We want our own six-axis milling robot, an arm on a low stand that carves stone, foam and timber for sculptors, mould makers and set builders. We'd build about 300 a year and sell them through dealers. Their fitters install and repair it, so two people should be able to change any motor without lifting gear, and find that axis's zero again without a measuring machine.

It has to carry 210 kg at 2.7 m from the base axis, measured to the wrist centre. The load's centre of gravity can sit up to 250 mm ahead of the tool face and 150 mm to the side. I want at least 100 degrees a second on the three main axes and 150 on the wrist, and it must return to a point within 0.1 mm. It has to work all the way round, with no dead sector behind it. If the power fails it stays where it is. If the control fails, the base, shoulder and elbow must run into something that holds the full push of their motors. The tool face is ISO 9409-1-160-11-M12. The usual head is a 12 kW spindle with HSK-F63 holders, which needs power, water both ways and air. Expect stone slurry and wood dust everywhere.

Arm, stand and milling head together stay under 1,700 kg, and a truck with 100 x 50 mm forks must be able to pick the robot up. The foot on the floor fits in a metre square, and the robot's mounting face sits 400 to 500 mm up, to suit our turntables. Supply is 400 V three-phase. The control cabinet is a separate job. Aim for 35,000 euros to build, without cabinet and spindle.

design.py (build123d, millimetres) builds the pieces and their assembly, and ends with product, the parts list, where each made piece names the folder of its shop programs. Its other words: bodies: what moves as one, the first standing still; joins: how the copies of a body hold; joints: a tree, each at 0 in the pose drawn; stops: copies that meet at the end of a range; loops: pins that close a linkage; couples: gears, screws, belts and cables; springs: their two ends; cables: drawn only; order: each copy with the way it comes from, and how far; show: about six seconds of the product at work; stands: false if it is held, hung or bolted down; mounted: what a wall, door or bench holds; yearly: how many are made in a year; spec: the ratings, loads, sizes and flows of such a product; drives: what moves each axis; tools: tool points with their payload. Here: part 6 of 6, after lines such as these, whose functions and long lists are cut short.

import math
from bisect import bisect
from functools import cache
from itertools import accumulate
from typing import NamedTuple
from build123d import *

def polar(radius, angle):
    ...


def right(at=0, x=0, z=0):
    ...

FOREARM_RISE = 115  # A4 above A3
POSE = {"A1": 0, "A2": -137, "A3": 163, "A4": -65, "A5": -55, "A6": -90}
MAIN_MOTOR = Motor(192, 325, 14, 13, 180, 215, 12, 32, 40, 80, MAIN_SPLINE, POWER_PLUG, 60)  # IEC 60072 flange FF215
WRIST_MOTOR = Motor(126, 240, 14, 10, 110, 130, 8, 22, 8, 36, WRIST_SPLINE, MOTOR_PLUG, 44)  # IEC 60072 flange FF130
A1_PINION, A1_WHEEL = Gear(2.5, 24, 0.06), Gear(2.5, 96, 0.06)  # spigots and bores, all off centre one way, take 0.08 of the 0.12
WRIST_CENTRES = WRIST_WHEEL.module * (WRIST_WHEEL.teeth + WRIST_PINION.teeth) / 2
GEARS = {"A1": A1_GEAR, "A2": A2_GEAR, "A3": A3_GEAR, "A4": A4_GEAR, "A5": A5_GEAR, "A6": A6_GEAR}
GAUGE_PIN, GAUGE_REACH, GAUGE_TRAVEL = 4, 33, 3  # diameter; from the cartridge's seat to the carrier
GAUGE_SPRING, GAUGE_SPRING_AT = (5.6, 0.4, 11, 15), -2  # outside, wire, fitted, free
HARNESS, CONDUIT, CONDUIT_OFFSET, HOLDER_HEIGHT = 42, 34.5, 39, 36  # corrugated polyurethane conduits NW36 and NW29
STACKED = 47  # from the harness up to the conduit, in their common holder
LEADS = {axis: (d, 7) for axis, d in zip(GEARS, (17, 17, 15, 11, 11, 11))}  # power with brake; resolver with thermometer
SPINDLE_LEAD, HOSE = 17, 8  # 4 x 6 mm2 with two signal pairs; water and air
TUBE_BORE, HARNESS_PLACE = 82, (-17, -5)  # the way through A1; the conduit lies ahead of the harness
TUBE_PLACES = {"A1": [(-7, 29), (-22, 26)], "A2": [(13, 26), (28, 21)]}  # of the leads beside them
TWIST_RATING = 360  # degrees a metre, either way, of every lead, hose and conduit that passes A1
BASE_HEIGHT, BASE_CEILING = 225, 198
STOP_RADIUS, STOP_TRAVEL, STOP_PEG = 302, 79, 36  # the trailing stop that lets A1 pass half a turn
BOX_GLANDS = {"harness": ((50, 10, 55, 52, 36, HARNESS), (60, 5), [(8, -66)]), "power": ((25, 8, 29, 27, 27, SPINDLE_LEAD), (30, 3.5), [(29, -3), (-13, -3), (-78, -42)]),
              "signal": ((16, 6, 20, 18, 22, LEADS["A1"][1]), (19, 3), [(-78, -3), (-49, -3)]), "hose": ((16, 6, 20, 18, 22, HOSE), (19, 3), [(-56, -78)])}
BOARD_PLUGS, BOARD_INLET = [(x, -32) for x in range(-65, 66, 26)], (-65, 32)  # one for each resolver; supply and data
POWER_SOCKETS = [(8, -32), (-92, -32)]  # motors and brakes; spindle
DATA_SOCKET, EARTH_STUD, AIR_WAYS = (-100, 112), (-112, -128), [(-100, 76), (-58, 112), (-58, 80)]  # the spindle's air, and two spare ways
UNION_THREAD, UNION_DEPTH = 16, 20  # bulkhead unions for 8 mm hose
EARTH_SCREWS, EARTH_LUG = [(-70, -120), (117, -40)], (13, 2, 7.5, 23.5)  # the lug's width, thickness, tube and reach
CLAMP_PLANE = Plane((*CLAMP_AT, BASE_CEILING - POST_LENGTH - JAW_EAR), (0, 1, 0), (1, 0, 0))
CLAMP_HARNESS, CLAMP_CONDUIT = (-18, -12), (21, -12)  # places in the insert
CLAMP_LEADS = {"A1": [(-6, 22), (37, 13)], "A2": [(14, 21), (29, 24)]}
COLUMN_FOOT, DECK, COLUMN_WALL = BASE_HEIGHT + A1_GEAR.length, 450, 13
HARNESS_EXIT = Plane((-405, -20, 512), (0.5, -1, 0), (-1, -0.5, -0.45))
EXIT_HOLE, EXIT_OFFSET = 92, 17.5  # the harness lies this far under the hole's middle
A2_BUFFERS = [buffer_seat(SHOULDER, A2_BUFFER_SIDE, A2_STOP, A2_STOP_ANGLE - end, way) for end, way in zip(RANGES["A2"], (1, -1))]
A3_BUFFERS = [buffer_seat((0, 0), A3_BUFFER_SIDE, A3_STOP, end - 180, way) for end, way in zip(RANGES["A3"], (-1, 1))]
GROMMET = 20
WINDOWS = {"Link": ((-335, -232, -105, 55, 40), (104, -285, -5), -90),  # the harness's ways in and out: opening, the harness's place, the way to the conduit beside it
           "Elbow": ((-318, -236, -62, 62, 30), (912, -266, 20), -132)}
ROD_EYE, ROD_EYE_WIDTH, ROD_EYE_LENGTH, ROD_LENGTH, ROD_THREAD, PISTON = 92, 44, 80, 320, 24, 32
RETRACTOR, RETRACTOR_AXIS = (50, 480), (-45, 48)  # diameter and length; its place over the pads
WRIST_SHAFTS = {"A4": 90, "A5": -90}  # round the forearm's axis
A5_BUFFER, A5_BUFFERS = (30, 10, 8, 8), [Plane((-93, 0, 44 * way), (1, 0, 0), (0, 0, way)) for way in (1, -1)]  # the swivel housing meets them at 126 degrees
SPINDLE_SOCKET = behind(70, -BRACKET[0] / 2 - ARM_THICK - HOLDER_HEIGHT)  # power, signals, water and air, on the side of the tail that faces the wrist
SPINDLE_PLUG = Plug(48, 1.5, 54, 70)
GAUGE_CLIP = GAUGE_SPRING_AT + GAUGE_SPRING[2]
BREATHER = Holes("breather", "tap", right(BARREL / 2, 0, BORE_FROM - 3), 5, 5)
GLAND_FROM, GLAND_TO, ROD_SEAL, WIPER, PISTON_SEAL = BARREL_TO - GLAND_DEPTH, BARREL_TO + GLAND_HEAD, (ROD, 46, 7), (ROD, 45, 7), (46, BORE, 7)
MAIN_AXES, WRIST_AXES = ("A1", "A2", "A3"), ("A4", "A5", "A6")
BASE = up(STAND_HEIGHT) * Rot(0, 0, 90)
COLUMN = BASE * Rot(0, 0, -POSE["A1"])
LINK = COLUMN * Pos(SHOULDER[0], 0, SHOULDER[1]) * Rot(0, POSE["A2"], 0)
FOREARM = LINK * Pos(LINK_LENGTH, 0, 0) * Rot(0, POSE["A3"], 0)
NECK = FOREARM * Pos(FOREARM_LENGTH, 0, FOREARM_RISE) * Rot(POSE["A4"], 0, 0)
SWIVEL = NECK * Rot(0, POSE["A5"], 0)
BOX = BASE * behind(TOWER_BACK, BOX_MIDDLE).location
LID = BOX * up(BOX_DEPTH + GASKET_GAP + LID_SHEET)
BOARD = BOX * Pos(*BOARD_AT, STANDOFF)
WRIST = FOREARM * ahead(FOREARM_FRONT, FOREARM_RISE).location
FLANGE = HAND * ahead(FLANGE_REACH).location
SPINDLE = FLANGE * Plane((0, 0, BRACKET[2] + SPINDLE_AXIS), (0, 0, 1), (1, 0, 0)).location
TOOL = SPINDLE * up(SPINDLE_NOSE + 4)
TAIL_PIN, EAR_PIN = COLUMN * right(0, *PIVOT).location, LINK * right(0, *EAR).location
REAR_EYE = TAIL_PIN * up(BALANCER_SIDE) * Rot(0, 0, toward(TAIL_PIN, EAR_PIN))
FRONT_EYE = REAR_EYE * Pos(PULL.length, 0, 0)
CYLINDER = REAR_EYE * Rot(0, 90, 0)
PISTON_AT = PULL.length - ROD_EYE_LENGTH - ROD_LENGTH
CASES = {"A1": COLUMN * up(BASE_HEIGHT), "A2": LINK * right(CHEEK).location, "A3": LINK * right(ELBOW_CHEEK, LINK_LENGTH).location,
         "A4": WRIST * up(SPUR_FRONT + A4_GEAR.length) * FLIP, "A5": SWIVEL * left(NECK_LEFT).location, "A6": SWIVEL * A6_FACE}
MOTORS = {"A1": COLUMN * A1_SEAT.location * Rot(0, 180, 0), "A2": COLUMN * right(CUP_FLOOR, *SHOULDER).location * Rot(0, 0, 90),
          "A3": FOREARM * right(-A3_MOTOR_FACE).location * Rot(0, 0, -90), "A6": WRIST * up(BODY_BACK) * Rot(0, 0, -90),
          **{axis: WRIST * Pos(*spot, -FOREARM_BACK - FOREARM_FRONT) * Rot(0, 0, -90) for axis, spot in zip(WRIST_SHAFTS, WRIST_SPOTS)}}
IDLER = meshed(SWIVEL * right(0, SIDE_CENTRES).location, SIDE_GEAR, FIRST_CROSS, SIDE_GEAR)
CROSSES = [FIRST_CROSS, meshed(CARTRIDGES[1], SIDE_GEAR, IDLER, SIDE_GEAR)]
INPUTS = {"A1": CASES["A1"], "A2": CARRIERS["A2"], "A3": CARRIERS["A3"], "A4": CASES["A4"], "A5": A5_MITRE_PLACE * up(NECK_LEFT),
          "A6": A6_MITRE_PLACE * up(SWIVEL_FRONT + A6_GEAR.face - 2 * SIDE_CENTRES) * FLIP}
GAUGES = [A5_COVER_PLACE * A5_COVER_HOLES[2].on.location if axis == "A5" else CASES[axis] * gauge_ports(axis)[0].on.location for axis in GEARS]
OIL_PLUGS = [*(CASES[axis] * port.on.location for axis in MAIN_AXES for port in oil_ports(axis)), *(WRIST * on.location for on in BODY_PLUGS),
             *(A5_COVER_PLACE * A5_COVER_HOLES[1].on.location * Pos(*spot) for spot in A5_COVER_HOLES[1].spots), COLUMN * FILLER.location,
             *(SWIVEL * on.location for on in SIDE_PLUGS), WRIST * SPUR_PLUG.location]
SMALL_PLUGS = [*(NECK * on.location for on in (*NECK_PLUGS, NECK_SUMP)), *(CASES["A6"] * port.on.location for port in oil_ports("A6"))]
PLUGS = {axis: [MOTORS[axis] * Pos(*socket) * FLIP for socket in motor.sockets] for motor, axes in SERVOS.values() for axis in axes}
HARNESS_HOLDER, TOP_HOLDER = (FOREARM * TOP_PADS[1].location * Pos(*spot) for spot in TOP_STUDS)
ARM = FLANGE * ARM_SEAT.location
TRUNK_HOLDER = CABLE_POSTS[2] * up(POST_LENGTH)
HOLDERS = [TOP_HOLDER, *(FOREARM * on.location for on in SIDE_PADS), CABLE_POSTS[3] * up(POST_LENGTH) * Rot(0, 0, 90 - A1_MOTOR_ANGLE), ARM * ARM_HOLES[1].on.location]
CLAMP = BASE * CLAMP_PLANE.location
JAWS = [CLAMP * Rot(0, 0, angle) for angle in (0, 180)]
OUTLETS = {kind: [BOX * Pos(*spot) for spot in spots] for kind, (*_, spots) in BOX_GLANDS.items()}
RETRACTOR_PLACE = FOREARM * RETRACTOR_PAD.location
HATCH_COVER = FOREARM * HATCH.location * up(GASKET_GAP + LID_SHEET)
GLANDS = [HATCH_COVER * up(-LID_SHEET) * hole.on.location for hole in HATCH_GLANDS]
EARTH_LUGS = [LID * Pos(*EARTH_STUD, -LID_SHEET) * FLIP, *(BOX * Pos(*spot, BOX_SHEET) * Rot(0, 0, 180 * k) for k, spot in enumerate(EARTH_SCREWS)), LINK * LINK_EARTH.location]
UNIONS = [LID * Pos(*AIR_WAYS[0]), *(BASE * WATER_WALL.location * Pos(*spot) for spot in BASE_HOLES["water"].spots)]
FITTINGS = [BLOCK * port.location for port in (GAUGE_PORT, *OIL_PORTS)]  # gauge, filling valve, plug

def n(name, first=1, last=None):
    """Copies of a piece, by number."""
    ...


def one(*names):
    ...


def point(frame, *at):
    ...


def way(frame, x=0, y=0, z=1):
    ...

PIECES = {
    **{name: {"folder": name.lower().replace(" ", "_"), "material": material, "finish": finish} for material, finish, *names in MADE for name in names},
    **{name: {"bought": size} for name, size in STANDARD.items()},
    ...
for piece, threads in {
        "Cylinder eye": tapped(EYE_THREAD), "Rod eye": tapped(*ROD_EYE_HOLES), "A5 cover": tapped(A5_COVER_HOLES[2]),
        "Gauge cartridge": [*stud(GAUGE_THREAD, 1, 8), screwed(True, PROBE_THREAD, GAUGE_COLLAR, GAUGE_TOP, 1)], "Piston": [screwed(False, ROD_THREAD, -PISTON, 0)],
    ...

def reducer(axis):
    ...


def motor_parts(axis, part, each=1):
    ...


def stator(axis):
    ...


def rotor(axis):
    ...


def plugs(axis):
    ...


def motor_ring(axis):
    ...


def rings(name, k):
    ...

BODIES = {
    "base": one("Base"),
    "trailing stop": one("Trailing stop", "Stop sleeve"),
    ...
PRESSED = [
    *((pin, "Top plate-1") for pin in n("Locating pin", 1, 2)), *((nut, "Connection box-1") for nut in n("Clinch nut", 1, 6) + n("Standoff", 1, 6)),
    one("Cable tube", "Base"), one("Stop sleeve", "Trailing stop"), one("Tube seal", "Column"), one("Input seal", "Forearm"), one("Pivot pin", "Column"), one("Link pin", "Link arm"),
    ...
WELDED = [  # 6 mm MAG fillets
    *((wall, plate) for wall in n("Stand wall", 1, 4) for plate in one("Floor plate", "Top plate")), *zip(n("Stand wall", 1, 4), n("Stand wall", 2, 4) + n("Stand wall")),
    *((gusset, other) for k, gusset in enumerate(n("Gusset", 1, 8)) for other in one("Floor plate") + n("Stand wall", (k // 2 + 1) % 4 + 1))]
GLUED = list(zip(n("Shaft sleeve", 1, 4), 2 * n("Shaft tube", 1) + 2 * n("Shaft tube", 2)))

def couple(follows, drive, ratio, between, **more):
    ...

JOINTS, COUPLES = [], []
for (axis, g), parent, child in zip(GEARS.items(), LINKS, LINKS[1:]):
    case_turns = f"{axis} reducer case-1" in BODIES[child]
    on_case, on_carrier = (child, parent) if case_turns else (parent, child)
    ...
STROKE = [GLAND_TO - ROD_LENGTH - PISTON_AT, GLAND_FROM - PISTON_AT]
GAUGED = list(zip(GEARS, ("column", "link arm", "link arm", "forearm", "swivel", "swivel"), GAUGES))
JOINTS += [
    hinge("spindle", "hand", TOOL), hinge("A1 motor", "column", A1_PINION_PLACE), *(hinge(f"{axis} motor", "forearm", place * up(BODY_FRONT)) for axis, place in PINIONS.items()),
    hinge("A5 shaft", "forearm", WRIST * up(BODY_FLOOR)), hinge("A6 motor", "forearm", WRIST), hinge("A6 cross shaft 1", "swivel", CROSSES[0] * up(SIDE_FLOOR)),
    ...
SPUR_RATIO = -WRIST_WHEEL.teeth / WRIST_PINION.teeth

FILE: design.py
# The wrist is a differential: the A5 shaft also turns with A4, and the A6 shaft with A4 and A5. Each follows its own axis only
COUPLES += [
    couple("A1 motor", "A1 input", -A1_WHEEL.teeth / A1_PINION.teeth, one("A1 pinion", "A1 wheel")),
    couple("A4 motor", "A4 input", -SPUR_RATIO, one("A4 pinion", "A4 wheel")),
    couple("A5 shaft", "A5 input", 1, n("A5 mitre", 1, 2)), couple("A5 motor", "A5 shaft", SPUR_RATIO, one("A5 pinion", "A5 wheel")),
    couple("A6 cross shaft 2", "A6 input", 1, n("A6 mitre", 3, 4)), couple("A6 idler", "A6 cross shaft 2", -1, ["Idler gear-1", "Side gear-2"]),
    couple("A6 cross shaft 1", "A6 idler", -1, one("Side gear", "Idler gear")), couple("A6 motor", "A6 cross shaft 1", 1, n("A6 mitre", 1, 2))]


def put(pieces, frame=None, travel=0, along=(0, 0, 1)):
    """A step: the pieces come from that far along the frame's z, or another way in it."""
    step = {"put": pieces if isinstance(pieces, list) else [pieces if pieces[0] == "@" else f"{pieces}-1"]}
    return {**step, "from": way(frame, *(math.copysign(1, travel) * v for v in along)), "travel": abs(travel)} if frame else step


def moved(pieces, frame, *moves):
    return {**put(pieces), "path": [[round(v, 3) for v in (frame * Pos(*move)).position - frame.position] for move in moves]}


def group(name, *steps):
    return {"group": name, "steps": list(steps)}


def fit_motor(axis, *steps):
    place = MOTORS[axis]
    return [group(f"{axis} drive", put(stator(axis) + rotor(axis)), put(motor_ring(axis), place, 100), *steps), put(f"@{axis} drive", place, -420),
            put(motor_parts(axis, "screw", 4), place, -420), put(plugs(axis), place, -200)]


def gear_unit(axis, *steps):
    """A reducer, with its O-rings stuck into their grooves with grease."""
    return group(f"{axis} gear", put(reducer(axis)), put(f"{axis} case O-ring", CASES[axis], 60), put(f"{axis} carrier O-ring", CASES[axis], -120), *steps)


def cross_drive(k, *steps):
    place = CROSSES[k - 1]
    return [group(f"cross spindle {k}", put(n("Cross shaft", k)), put(rings("Bearing 6003", 2 * k + 3), place, -40)),
            group(f"cross drive {k}", put(n("Cartridge", k)), *steps, put(n("A6 shaft seal", k + 1), place, 30), put(f"@cross spindle {k}", place, -100),
                  put(rings("Bearing 6003", 2 * k + 4), place, 40), put(n("Mitre shim", 2 * k - 1), place, -30), put(n("A6 key", 2 * k, 2 * k + 1), place, 40, ALONG_X),
                  put(n("A6 mitre", k + 1), place, -30), put(n("Mitre shim", 2 * k), place, -15), put(n("A6 circlip", 2 * k), place, -15))]


def fit_gauge(k, place):
    return [group(f"feeler {k}", put(n("Gauge pin", k)), put(n("Gauge clip", 2 * k), place, -10, ALONG_X)),
            group(f"gauge {k}", put(n("Gauge cartridge", k)), put(n("Gauge spring", k), place, 20), put(f"@feeler {k}", place, 50), put(n("Gauge clip", 2 * k - 1), place, -15, ALONG_X)),
            put(f"@gauge {k}", place, 65), put(n("Gauge cap", k), place, 30)]


ALONG_X = (1, 0, 0)
SIDE = SWIVEL * right().location
ORDER = [
    put("Floor plate"), *(put([wall], BASE, 420) for wall in n("Stand wall", 1, 4)), put(n("Gusset", 1, 8), BASE, 420), put("Top plate", BASE, 50), put(n("Locating pin", 1, 2), BASE, 40),
    gear_unit("A1", put("A1 wheel", BASE, 40), put(n("A1 wheel screw", 1, 8), BASE, 50)),
    group("foot", put("Base"), put("Cable tube", BASE, -480), put("Trailing stop", BASE, 40), put("Stop cover", BASE, 60), put(n("Stop cover screw", 1, 6), BASE, 60), put("Stop sleeve", BASE, 40),
          put("Carrier dowel", BASE, 30)),
    group("cable clamp", put("Clamp insert"), *(put(n("Clamp jaw", k), jaw, 60, (0, 1, 0)) for k, jaw in enumerate(JAWS, 1))),
    group("turntable", put("Column"), put("Tube seal", BASE, 450), put("Pivot pin", TAIL_PIN, 100), *(put(n("Buffer", k), COLUMN * seat.location, 25) for k, seat in enumerate(A2_BUFFERS, 1)),
          put("Case dowel", BASE, -30), put(n("Carrier dowel", 2), CASES["A2"], 30),
          put("@A1 gear", BASE, -80), put(n("A1 case screw", 1, 16), BASE, -170), put("Stop lug", BASE, -60), put(n("Lug screw", 1, 4), BASE, -170),
          put("@foot", BASE, -280), put(n("A1 carrier screw", 1, 18), BASE, -270),
          put(n("Cable post", 1, 2), BASE, -220), put("@cable clamp", BASE, -140), put(n("Clamp screw", 1, 2), BASE, -140),
          put(n("Cable post", 3, 4), BASE, 30), moved("Trunk holder", TRUNK_HOLDER, (0, 0, 12), (60, 0, 0), (0, 0, 140))),
    put("@turntable", BASE, 80), put(n("Foot washer", 1, 8), BASE, 80), put(n("Foot bolt", 1, 8), BASE, 100),
    *fit_motor("A1", put("A1 pinion", BASE, -60), put("Pinion washer", BASE, -20), put("Pinion screw", BASE, -40)),
    group("box", put("Connection box"), *(moved(n("Clinch nut", k, k + 2), BOX, (0, 0, -6), (x, 0, 0), (0, 0, 30)) for k, x in ((1, 30), (4, -30))),
          put(one("Harness gland", "Hose gland") + n("Power gland", 1, 3) + n("Signal gland", 2, 3), BOX, -20),
          put("Harness gland nut", BOX, 120), put(n("Power gland nut", 1, 3), BOX, 120), put(n("Small gland nut", 1, 3), BOX, 120),
          put(n("Standoff", 1, 6), BOX, -20), put("Resolver board", BOX, 120), put(n("Board screw", 1, 6), BOX, 120)),
    put("@box", BOX, 120), put(n("Box screw", 1, 4) + n("Earth lug", 2, 3), BOX, 140), put(n("Earth screw", 1, 2), BOX, 140), put(n("Hose union", 2, 3), UNIONS[1], 40),
    group("plate", put("Connector plate"), put(one("Power socket", "Spindle socket"), BOX, 40), put(n("Socket screw", 1, 8), BOX, 40),
          put(one("Data socket", "Hose union") + n("Blanking plug", 1, 2), BOX, 40), put("Earth lug", BOX, -40), put("Lock washer", BOX, -40), put("Earth stud", BOX, -50),
          *(put([copy], BOX, 40) for copy in one("Earth nut") + n("Earth washer", 1, 2) + n("Lock washer", 2) + n("Earth nut", 2))),
    put("Plate gasket", BOX, 20), put("@plate", BOX, 50), put(n("Plate screw", 1, 6), BOX, 50),
    group("rod", put("Piston rod"), put("Rod O-ring", CYLINDER, -40), put("Rod back-up ring", CYLINDER, -40)),
    group("ram", put("Piston"), put("Piston seal", CYLINDER, 20), put("Guide band", CYLINDER, -20), put("@rod", CYLINDER, 50)),
    group("gland", put("Gland"), put("Rod seal", CYLINDER, -20), put("Wiper", CYLINDER, 20), put("Gland back-up ring", CYLINDER, -30), put("Gland O-ring", CYLINDER, -30)),
    group("balancer", put("Barrel"), *(put(name, CYLINDER, 60) for name in ("Collar back-up ring", "Collar O-ring", "Manifold O-ring", "Manifold back-up ring")),
          put("Manifold", CYLINDER, 80), put("Manifold nut", CYLINDER, 30),
          put("@ram", CYLINDER, -560), put("@gland", CYLINDER, 200), put("Cylinder foot", CYLINDER, -40), put("Breather", CYLINDER * BREATHER.on.location, 20),
          put("Cylinder eye", CYLINDER, -40), put("Gland cuff clamp", CYLINDER, 170), put("Bellows", CYLINDER, 170), put("Rod cuff clamp", CYLINDER, 50),
          put("Rod eye", CYLINDER, 40), *(put(rings("Eye bearing", k), REAR_EYE, 70) for k in (1, 2)),
          put(n("Accumulator seal", 1, 2), CYLINDER, -30), put(n("Accumulator", 1, 2), CYLINDER, -30),
          *(put(n("Fitting seal", k), place, 60) for k, place in enumerate(FITTINGS, 1)),
          *(put(name, place, 60) for name, place in zip(("Pressure gauge", "Filling valve", "Manifold plug"), FITTINGS))),
    gear_unit("A2"), gear_unit("A3"),
    group("link", put("Link arm"), put(n("Stop pin", 1, 2) + n("Case dowel", 2, 3), CASES["A2"], -60), put("@A2 gear", CASES["A2"], -80), put(n("A2 case screw", 1, 24), CASES["A2"], -140),
          put("@A3 gear", CASES["A3"], -80), put(n("A3 case screw", 1, 20), CASES["A3"], -140),
          put("Eye spacer", EAR_PIN, 220), moved("@balancer", REAR_EYE, (0, 0, 4), (-200, 0, 0)),
          put("Link pin", EAR_PIN, 220), put("Pin keeper", EAR_PIN, 70), put(n("Keeper screw", 3, 4), EAR_PIN, 80)),
    put("@link", CASES["A2"], 150), put(n("A2 carrier screw", 1, 16), CASES["A2"], -260), *fit_motor("A2"), put("Pivot cap", TAIL_PIN, 40), put(n("Keeper screw", 1, 2), TAIL_PIN, 50),
    group("arm", put("Forearm"), put("Input seal", CASES["A3"], 30), put(n("Carrier dowel", 3), CASES["A3"], 30), put(n("Case dowel", 8), WRIST, 30),
          *(put(n("Buffer", k), FOREARM * seat.location, 25) for k, seat in enumerate(A3_BUFFERS, 3))),
    put("@arm", CASES["A3"], -200), put("Pressure ring", CASES["A3"], -240), put(n("A3 carrier screw", 1, 12), CASES["A3"], -240), *fit_motor("A3"),
    group("hollow shaft", put("A5 shaft"), put(n("A5 key"), WRIST, 30, ALONG_X), put("A5 wheel", WRIST, -50), put("Needle bearing", WRIST, 30),
          put("A6 shaft", WRIST, -400), put("A6 shaft seal", WRIST, -50), put(rings("Bearing 6903", 1), WRIST, -50), put("Bore circlip", WRIST, -50), put("A6 spacer", WRIST, 40)),
    group("spur case", put("Spur housing"), put(n("Case dowel", 4), WRIST, 30)),
    gear_unit("A4", put("@spur case", WRIST, -50), put("Spur housing O-ring", WRIST, -20), *(put(rings("Bearing 6003", k), WRIST, -40) for k in (2, 4)), put("A4 wheel", WRIST, -40)),
    *cross_drive(1, put(rings("Support bearing", 1), SIDE, -70)), *cross_drive(2),
    group("idler", put("Idler gear"), put(rings("Bearing 6003", 9), IDLER, -20), put("Idler circlip", IDLER, -20)),
    gear_unit("A5", put(n("Carrier dowel", 5), CASES["A5"], -30), put(n("A5 mitre", 2), CASES["A5"], -40), put(n("A5 circlip", 2), CASES["A5"], -30)),
    gear_unit("A6", put(n("Mitre shim", 5), CASES["A6"], 40), put(n("A6 key", 6), INPUTS["A6"], 30, ALONG_X), put(n("A6 mitre", 4), CASES["A6"], 40)),
    group("fork", put("Swivel housing"), put("Swivel seal", SIDE, 70), put("Idler pin", SIDE, 50), put("@cross drive 2", SIDE, 120),
          put(n("Case dowel", 5), CASES["A5"], 30), put(n("Case dowel", 6), CASES["A6"], -30)),
    group("bare neck", put("Neck"), put(n("Carrier dowel", 4), WRIST, -30)),
    group("wrist", put("Wrist body"), put(one("Wrist dowel", "Wrist diamond dowel"), WRIST, 30), *(put(rings("Bearing 6003", k), WRIST, 50) for k in (1, 3)),
          put(rings("Bearing 6007", 1), WRIST, 50), put("Body circlip", WRIST, 50), put("@hollow shaft", WRIST, 90), put("Shaft circlip", WRIST, -70),
          put(one("A4 pinion", "A5 pinion"), WRIST, 160), put(n("Pinion seal", 1, 2), WRIST, -70), put("@A4 gear", WRIST, 360), put(n("Tie screw", 1, 4), WRIST, 100),
          put("A4 centre seal", WRIST, 240), put(rings("Bearing 6007", 2), WRIST, 120), put("A5 spacer", WRIST, 100), put("A6 key", WRIST, 130, ALONG_X),
          put("@bare neck", WRIST, 240), *(moved(n("Neck screw", k, k + 7), NECK, (50, 0, 0), (0, 0, z)) for k, z in ((1, 130), (9, -130))),
          moved("A5 mitre", NECK, (44, 0, 0), (0, 130, 0)), *(put(piece, WRIST, 130) for piece in ("A5 circlip", "A6 mitre", "A6 circlip", "Neck cap")),
          *(put(n("Wrist buffer", k), NECK * seat.location, 30) for k, seat in enumerate(A5_BUFFERS, 1)), put("A6 coupling", WRIST, -120), *fit_motor("A6")),
    put("@wrist", WRIST, 300), put(n("Wrist screw", 1, 20), WRIST, 190),
    put("@fork", SWIVEL, 220, ALONG_X), put("@cross drive 1", SIDE, 120), put(n("Side gear", 1, 2), SIDE, 40),  # warmed, once the cartridges are pressed home
    put("@idler", SIDE, 40), put(n("A6 circlip", 3) + n("A6 circlip", 5, 6), SIDE, 20),
    group("lid", put("Side cover"), put("Side cover O-ring", SIDE, -20)), put("@lid", SIDE, 30), put(n("Side cover screw", 1, 8), SIDE, 40),
    put("@A5 gear", CASES["A5"], 90), put(n("A5 carrier screw", 1, 9), CASES["A5"], 90), put("A5 cover", CASES["A5"], 30), put(n("Case dowel", 7), CASES["A5"], 50),
    put(n("A5 case screw", 1, 16), CASES["A5"], 70), put("@A6 gear", CASES["A6"], -60), put(n("A6 case screw", 1, 16), CASES["A6"], -80),
    group("flange", put("Tool flange"), put(n("Carrier dowel", 6), FLANGE, -30), put("Flange dowel", FLANGE, 30)), put("@flange", FLANGE, 30), put(n("Flange screw", 1, 20), FLANGE, 50),
    *(step for k, axis in enumerate(WRIST_SHAFTS, 1) for step in (
        group(f"{axis} connecting shaft", put(n("Shaft tube", k)), put(n("Shaft sleeve", 2 * k - 1), WRIST, -20), put(n("Shaft sleeve", 2 * k), WRIST, 20)),
        put(f"@{axis} connecting shaft", WRIST, -960), put(n("Shaft spring", k), WRIST, -40), *fit_motor(axis))),
    *(step for k, place in enumerate(GAUGES, 1) for step in fit_gauge(k, place)),
    *(put(n(name, k), place, 25) for k, place in enumerate(OIL_PLUGS, 1) for name in ("Plug ring", "Oil plug")),
    *(put(n(name, k), place, 25) for k, place in enumerate(SMALL_PLUGS, 1) for name in ("Small plug ring", "Small oil plug")),
    put("Column grommet", COLUMN * HARNESS_EXIT.location, 90), put("Link grommet", LINK, -40, ALONG_X), put("Elbow grommet", LINK, 120, ALONG_X),
    put(n("Earth lug", 4), EARTH_LUGS[3], 30), put(n("Earth screw", 3), EARTH_LUGS[3], 30),
    *(put(n("Conduit holder", k), place, 30) for k, place in enumerate(HOLDERS[:5], 1)), put("Harness holder", HARNESS_HOLDER, 70),
    put("Hatch gasket", HATCH_COVER, 20), put("Hatch cover", HATCH_COVER, 20), put(one("Cable gland", "Signal gland") + n("Hatch screw", 1, 6), HATCH_COVER, 30),
    put("Retractor", RETRACTOR_PLACE, 60), put(n("Retractor screw", 1, 2), RETRACTOR_PLACE, 90),
    put("Spindle bracket", FLANGE, 30), put(n("Bracket screw", 1, 6), FLANGE, 60),
    put(one("Spindle housing", "Spindle stator", "Spindle shaft") + n("Spindle bearing", 1, 2), FLANGE, 50), put(n("Spindle screw", 1, 8), FLANGE, 180),
    put("Spindle plug", FLANGE, -20), group("strain relief", put("Conduit arm"), put(n("Conduit holder", 6), ARM, 30)),
    put("@strain relief", ARM, 170, ALONG_X), put(n("Arm screw", 1, 2), ARM, 50), group("tool", put("Tool holder"), put("Cutter", TOOL, 60)), put("@tool", TOOL, 40)]


def via(body, frame, at, heading, shift=(0, 0, 0)):
    return [body, point(frame * Pos(*shift), *at), way(frame, *heading)]


def cable(d, *through, finish="black rubber"):
    rating = {"rated_twist_deg_per_m": TWIST_RATING} if {"base", "column"} <= {body for body, *_ in through} else {}
    return {"d": d, "finish": finish, **rating, "through": list(through)}


UP, DOWN, BACK = (0, 0, 1), (0, 0, -1), (-1, 0, 0)
TUBE_FROM, TUBE_TO = BASE_CEILING + 2, DECK - 5  # the tube guides, and holds nothing


def through_window(name):
    _, at, angle = WINDOWS[name]
    return "link arm", LINK, at, ALONG_X, (0, *polar(1, angle))


# The harness's way inside the castings: body, frame, point, heading, and on which side the spindle's conduit lies.
IN_TUBE = [("base", BASE, (*HARNESS_PLACE, TUBE_FROM), UP, ALONG_X), ("column", COLUMN, (*HARNESS_PLACE, TUBE_TO), UP, ALONG_X)]
TRUNK = [("column", COLUMN, (-325, 5, 537), (-1, -0.05, -0.45), (-13, 0, 30)),
         ("column", COLUMN, tuple(HARNESS_EXIT.from_local_coords((0, -EXIT_OFFSET))), tuple(HARNESS_EXIT.z_dir), tuple(HARNESS_EXIT.y_dir)),
         ("column", COLUMN, (-465, -150, 455), (0.1, -1, -0.25), (-26, 0, 21)),
         ("column", COLUMN, (-360, -295, 428), (1, -0.5, -0.12), (-15, -30, 0)), ("column", COLUMN, (-83, -345, 402), ALONG_X, (0, -10, -32)),
         ("column", COLUMN, (215, -325, 425), (1, 0.1, 0.25), (8, 0, -32)), ("column", COLUMN, (370, -300, 580), (0.1, 0.1, 1), (33, 0, -3)),
         through_window("Link"), ("link arm", LINK, (500, -305, 16), ALONG_X, DOWN),
         through_window("Elbow"), ("link arm", LINK, (1057, -353, -145), (-0.25, -0.4, -1), (-12, -31, 8))]
HARNESS_END = HARNESS_HOLDER * Pos(-55, 0, HOLDER_HEIGHT)
HARNESS_START = OUTLETS["harness"][0] * Plane((0, 0, 10), DOWN, ALONG_X).location
UNDER_TUBE = {"A1": [((-92, 18, 94), (1, 0.2, 0.25)), ((-61, 51, 113), (1, -0.35, 0.85))], "A2": [((-89, 35, 85), (1, 0.1, 0.15)), ((-22, 47, 110), (1, -0.25, 0.55))]}
CONDUIT_START = BASE * Pos(*CLAMP_PLANE.from_local_coords((*CLAMP_CONDUIT, -GROMMET)))


def through_clamp(spot):
    return [via("base", CLAMP, (*spot, end * GROMMET / 2), UP) for end in (-1, 1)]


def beside_harness(rows):
    return [via(*row[:4], tuple(Vector(row[4]).normalized() * CONDUIT_OFFSET)) for row in rows]


def packed(axis, k):
    """Where a lead lies in the harness's mouth."""
    slot = 2 * (int(axis[1]) - 3) + k
    return 0, *polar((HARNESS - 6 - LEADS[axis][k]) / 2, 42 * slot + 12 * (slot > 0))


def through_gland(kind, k):
    _, inside, _, _, outside, _ = BOX_GLANDS[kind][0]
    return [via("base", OUTLETS[kind][k], (0, 0, z), DOWN) for z in (inside, -outside)]


def from_box(axis, k):
    """A motor's lead from the power socket, or its resolver's from the board, to the back of the box."""
    row = int(axis[1]) - 1
    x, y = BOARD_PLUGS[row]
    if k == 0:
        start = [via("base", LID, (*POWER_SOCKETS[0], -22), DOWN, (0, 38 - 17 * row, 0))]
    elif axis in TUBE_PLACES:
        start = [via("base", BOARD, (x, y, 8), UP), via("base", BOARD, (x - 6, y - 26, 36), (-0.2, -1, 0))]
    else:
        start = [via("base", BOARD, (x, y, 8), UP), via("base", BOX, (44 + 8 * row, 0, 72), (0, -1, 0))]
    if axis in TUBE_PLACES:
        return start + through_gland(("power", "signal")[k], row)
    return start + [via("base", HARNESS_START, packed(axis, k), ALONG_X)]


def to_plug(axis, k):
    plug = (MAIN_MOTOR if axis in MAIN_AXES else WRIST_MOTOR).plugs[k]
    return via("column" if axis in TUBE_PLACES else "forearm", PLUGS[axis][k], (0, 0, plug.length), DOWN)


def column_lead(axis, k):
    (x, y), shift = TUBE_PLACES[axis][k], (0, -6 * k, 12 * k)
    onward = {"A1": [via("column", COLUMN, (x, y - 6 + 6 * k, 800), UP), via("column", COLUMN, (-100 + 6 * k, 58 - 26 * k, 900 - 40 * k), (-1, 0.4 - 0.25 * k, 0))],
              "A2": [via("column", HOLDERS[4], (0, 0, HOLDER_HEIGHT - 4), ALONG_X, shift), via("column", COLUMN, (150, 385 - 45 * k, 635 + 60 * k), (1, 0.3, 0.2))]}[axis]
    return cable(LEADS[axis][k], *from_box(axis, k), *through_clamp(CLAMP_LEADS[axis][k]), via("base", BASE, *UNDER_TUBE[axis][k]),
                 via("base", BASE, (x, y, TUBE_FROM), UP), via("column", COLUMN, (x, y, TUBE_TO), UP), *onward, to_plug(axis, k))


def arm_lead(axis, k):
    beside, over = (0, 12 * k - 4, 0), (0, 0, 4 - 12 * k)
    if axis == "A3":
        onward = [via("forearm", FOREARM, (105, 50, 312), (0.2, 1, -0.3), over), via("forearm", FOREARM, (165, 125, 225), (0.5, 0.3, -1), (4 - 12 * k, 0, 0)),
                  via("forearm", HOLDERS[2], (0, 0, HOLDER_HEIGHT), ALONG_X, beside), via("forearm", FOREARM, (240, 290 - 40 * k, 45 * k - 15), (0.1, 1, -0.2)),
                  via("forearm", FOREARM, (177, 366 - 46 * k, 57 * k - 27), (-1, 0, 0.2))]
    elif axis == "A6":
        onward = [via("forearm", FOREARM, (115, 40, 296), (0.3, 1, -0.2), (4 - 12 * k, 0, 0)), via("forearm", FOREARM, (190, 98, 235), (0.8, 0.4, -1), over),
                  via("forearm", HOLDERS[3], (0, 0, HOLDER_HEIGHT), ALONG_X, beside), via("forearm", GLANDS[k], (-40, 8, 68), ALONG_X),
                  via("forearm", GLANDS[k], (0, 0, 24), DOWN), via("forearm", GLANDS[k], (0, 0, -6), DOWN)]
    else:
        z = FOREARM_RISE + polar(WRIST_CENTRES, WRIST_SHAFTS[axis])[1] - WRIST_MOTOR.sockets[k][0]
        onward = [via("forearm", FOREARM, (10, 85, 305), (-1, 0.6, -0.5), over), via("forearm", HOLDERS[1], (0, -6 if axis == "A4" else 6, HOLDER_HEIGHT), BACK, over),
                  via("forearm", FOREARM, (-434, 160, z), BACK), via("forearm", FOREARM, (-474, 120, z), (0, -1, 0))]
    return cable(LEADS[axis][k], via("forearm", HARNESS_END, packed(axis, k), BACK), *onward, to_plug(axis, k))


def into_conduit(y, z):
    return via("base", CONDUIT_START, (0, y, z), ALONG_X)


LUG_MOUTH = (EARTH_LUG[3], 0, EARTH_LUG[2] / 2)
HOSE_ENDS = [via("base", union, (0, 0, -UNION_DEPTH - 3), DOWN) for union in UNIONS]
CABLES = [
    cable(HARNESS, *through_gland("harness", 0), *through_clamp(CLAMP_HARNESS), *(via(*row[:4]) for row in IN_TUBE),
          via("column", TRUNK_HOLDER, (0, 0, HOLDER_HEIGHT), BACK), *(via(*row[:4]) for row in TRUNK),
          via("forearm", FOREARM, (505, -170, 245), (0, 1, 0.5)), via("forearm", HARNESS_HOLDER, (16, 0, HOLDER_HEIGHT), BACK), via("forearm", HARNESS_END, (0, 0, 0), BACK)),
    cable(CONDUIT, into_conduit(0, 0), through_clamp(CLAMP_CONDUIT)[1], via("base", BASE, (-57, 26, 68), (1, -0.15, 0.45)), *beside_harness(IN_TUBE),
          via("column", TRUNK_HOLDER, (0, 0, HOLDER_HEIGHT + STACKED), BACK), *beside_harness(TRUNK), via("forearm", FOREARM, (545, -170, 240), (0, 1, 0.5)),
          *(via("forearm", TOP_HOLDER, (x, 0, HOLDER_HEIGHT), BACK) for x in (16, -16)), via("forearm", FOREARM, (5, 40, 390), (-1, 0.4, 0.1)),
          via("forearm", FOREARM, (-100, 130, 325), (-0.25, 0.9, -1)), via("forearm", FOREARM, (-20, 215, 195), (1, 0.15, -0.5)),
          *(via("forearm", RETRACTOR_PLACE, (end * RETRACTOR[1] / 2, *RETRACTOR_AXIS), ALONG_X) for end in (-1, 1)),
          via("forearm", FOREARM, (905, 260, 510), (-0.4, 1, 0.45)), via("forearm", FOREARM, (720, 405, 390), (-0.4, -0.3, -1)),
          via("hand", HOLDERS[5], (-16, 0, HOLDER_HEIGHT), ALONG_X), via("hand", SPINDLE * SPINDLE_SOCKET.location, (0, 0, SPINDLE_PLUG.length), DOWN)),
    cable(SPINDLE_LEAD, via("base", LID, (*POWER_SOCKETS[1], -22), DOWN), *through_gland("power", 2), into_conduit(-5.5, 0)),
    cable(HOSE, HOSE_ENDS[0], via("base", BOX, (-75, 25, 66), (0.5, -1, 0)), via("base", BOX, (-54, -42, 48), (0, -1, -0.3)), *through_gland("hose", 0),
          into_conduit(4.5, -9), finish="blue plastic"),
    *(cable(HOSE, end, via("base", BASE, (-257, 69, z), (1, -0.4, -1.3)), into_conduit(*spot), finish="blue plastic")
      for end, z, spot in zip(HOSE_ENDS[1:], (82, 97), ((10, 0), (4.5, 9)))),
    cable(5.5, via("base", EARTH_LUGS[0], LUG_MOUTH, ALONG_X), via("base", BOX, (70, -124, 60), DOWN), via("base", EARTH_LUGS[1], LUG_MOUTH, BACK), finish="green plastic"),
    cable(5.5, via("base", EARTH_LUGS[2], LUG_MOUTH, ALONG_X), via("base", BOX, (66, -50, 26), (-0.5, -0.2, 1)), via("base", BOX, (36, -60, 48), (-1, -0.3, 0)),
          via("base", HARNESS_START, (0, -2, 0), ALONG_X), finish="green plastic"),
    cable(5.5, via("link arm", EARTH_LUGS[3], LUG_MOUTH, ALONG_X), via("link arm", LINK, WINDOWS["Link"][1], (1, -1, 0), (-35, HARNESS / 2 - 3, 0)), finish="green plastic"),
    *(column_lead(axis, k) for axis in TUBE_PLACES for k in (0, 1)),
    *(cable(LEADS[axis][k], *from_box(axis, k)) for axis in ("A3", *WRIST_AXES) for k in (0, 1)),
    *(arm_lead(axis, k) for axis in ("A3", *WRIST_AXES) for k in (0, 1)),
    cable(6, via("base", LID, (*DATA_SOCKET, -12), DOWN), via("base", BOARD, (*BOARD_INLET, 8), DOWN))]

POSTURES = [((-18, -80, 100, 0, -20, -90), 1.8), ((-18, -70, 104, 0, -34, -90), 0.7), ((-8, -69, 96, -16, -29, -62), 0.8), ((8, -69, 96, 16, -29, -118), 1),
            ((18, -70, 104, 0, -34, -90), 0.8), ((30, -68, 70, 0, -2, -90), 0.9)]
SHOW = [{"move": {**{axis: angle - POSE[axis] for axis, angle in zip(GEARS, angles)}, "spindle": 1800 * k}, "seconds": seconds} for k, (angles, seconds) in enumerate(POSTURES, 1)]

product = {
    "name": "Six-axis milling robot, 210 kg, 2.7 m",
    "yearly": 300,
    "pieces": PIECES,
    "bodies": BODIES,
    "joins": [*([*pair, "press"] for pair in PRESSED), *([*pair, "weld"] for pair in WELDED), *([*pair, "glue"] for pair in GLUED),
              *(["Clamp insert-1", jaw, "clamp"] for jaw in n("Clamp jaw", 1, 2))],
    "joints": JOINTS,
    "couples": COUPLES,
    "loops": [{"between": ["piston", "link arm"], "at": point(FRONT_EYE), "axis": way(FRONT_EYE)}],

    # The bellows only stretches. The balancer's spring is the gas in its accumulators, and it is not listed
    "springs": [{"copy": "Bellows-1", "from": ["cylinder", point(CYLINDER, 0, 0, GLAND_TO)], "to": ["piston", point(CYLINDER, 0, 0, PISTON_AT + ROD_LENGTH)]},
                *({"copy": f"Gauge spring-{k}", "from": [link, point(place, 0, 0, GAUGE_SPRING_AT)], "to": [f"{axis} gauge", point(place, 0, 0, GAUGE_CLIP)]}
                  for k, (axis, link, place) in enumerate(GAUGED, 1))],
    # A1, A2, A3 and A5 meet their stops a degree past the controller's range. The balancer reaches its ends only when it is off the arm.
    "stops": [*({"joint": "trailing stop", "at": end, "between": one("Trailing stop", "Base")} for end in (-STOP_TRAVEL, STOP_TRAVEL)),
              *({"joint": f"{axis} gauge", "at": end, "between": n("Gauge clip", clip) + n("Gauge cartridge", k)}
                for k, axis in enumerate(GEARS, 1) for end, clip in ((0, 2 * k - 1), (GAUGE_TRAVEL, 2 * k))),
              *({"joint": "balancer stroke", "at": end, "between": one(piece, "Gland")} for end, piece in zip(STROKE, ("Rod eye", "Piston")))],
    # Motor torque x ratio x efficiency (0.8 on the main axes, 0.7 to 0.6 in the wrist). The A6 motor turns with A4 as well as with A5
    "drives": [*({"joint": axis, "by": motor_parts(axis, "stator") + rotor(axis), "rated": rated, "peak": peak, "speed": speed, "brake": True, **coupled}
                 for axis, rated, peak, speed, coupled in (("A1", 6700, 14000, 123, {}), ("A2", 7000, 15000, 115, {}), ("A3", 5300, 11000, 112, {}),
                                                           ("A4", 1700, 3600, 179, {}), ("A5", 1700, 3400, 172, {"with": "A4"}), ("A6", 1000, 2200, 219, {"with": "A5"}))),
               {"joint": "spindle", "by": one("Spindle stator", "Spindle shaft"), "rated": 9.5, "peak": 12, "speed": 108000}],
    "tools": [{"on": "Tool flange-1", "at": point(FLANGE), "payload_kg": 210}],
    # Supplies, all from the control cabinet, which is left out:
    #   six servo channels, 3 x 400 V: A1 and A2 55 A peak (1.25 Nm/A), A3 39 A (1.4 Nm/A), A4 to A6 25 A (0.95 Nm/A); power socket
    #   brakes, 24 V 6 A, on the same socket; the cabinet's two-channel stop circuit cuts the servo channels, this rail and the spindle
    #   spindle inverter, 3 x 400 V 26 A, with the spindle's thermometer and tool switches; spindle socket
    #   resolver board, 24 V 0.3 A, with its RS-485 line; data socket
    # Each motor has a screened power lead with a brake pair from the power socket (A1 and A2 4 x 6 mm2, A3 4 x 4, the others 4 x 1.5),
    # and a resolver lead of four screened twisted pairs (one for its thermometer) from its plug on the board.
    # Those of A1 and A2 rise through the cable tube by themselves; those of A3 to A6 lie in the harness from the box to the forearm.
    # The thinner conduit carries the spindle's cable, 4 x 6 mm2, and its hoses: water in, water out, air. The retractor pays it out from the loop over the elbow.
    # With it fitted, the controller keeps the sum of A4 and A6 between -360 and 60 degrees.
    # The cabinet's earth lead, 16 mm2, goes on the M8 stud; leads of that size go on to box and base, and in the harness to the link arm, on bared spots.
    # The motors' earth cores bond column and forearm.
    # The loops at shoulder, elbow and wrist hang free between grommets and holders; their middle points ride on a link
    "cables": CABLES,
    "order": ORDER,  # what is screwed in comes straight, and the harness is drawn in before its grommets
    "show": SHOW,
    "spec": {"grams": 1070000 + 410000 + 35000, "volts": 400, "mates": [["Tool flange-1", "PCD 160"]]},  # the bare arm, its stand and the milling head
    "stands": False, "mounted": ["Floor plate-1"]}  # by twelve M20 chemical anchors, which belong to the floor
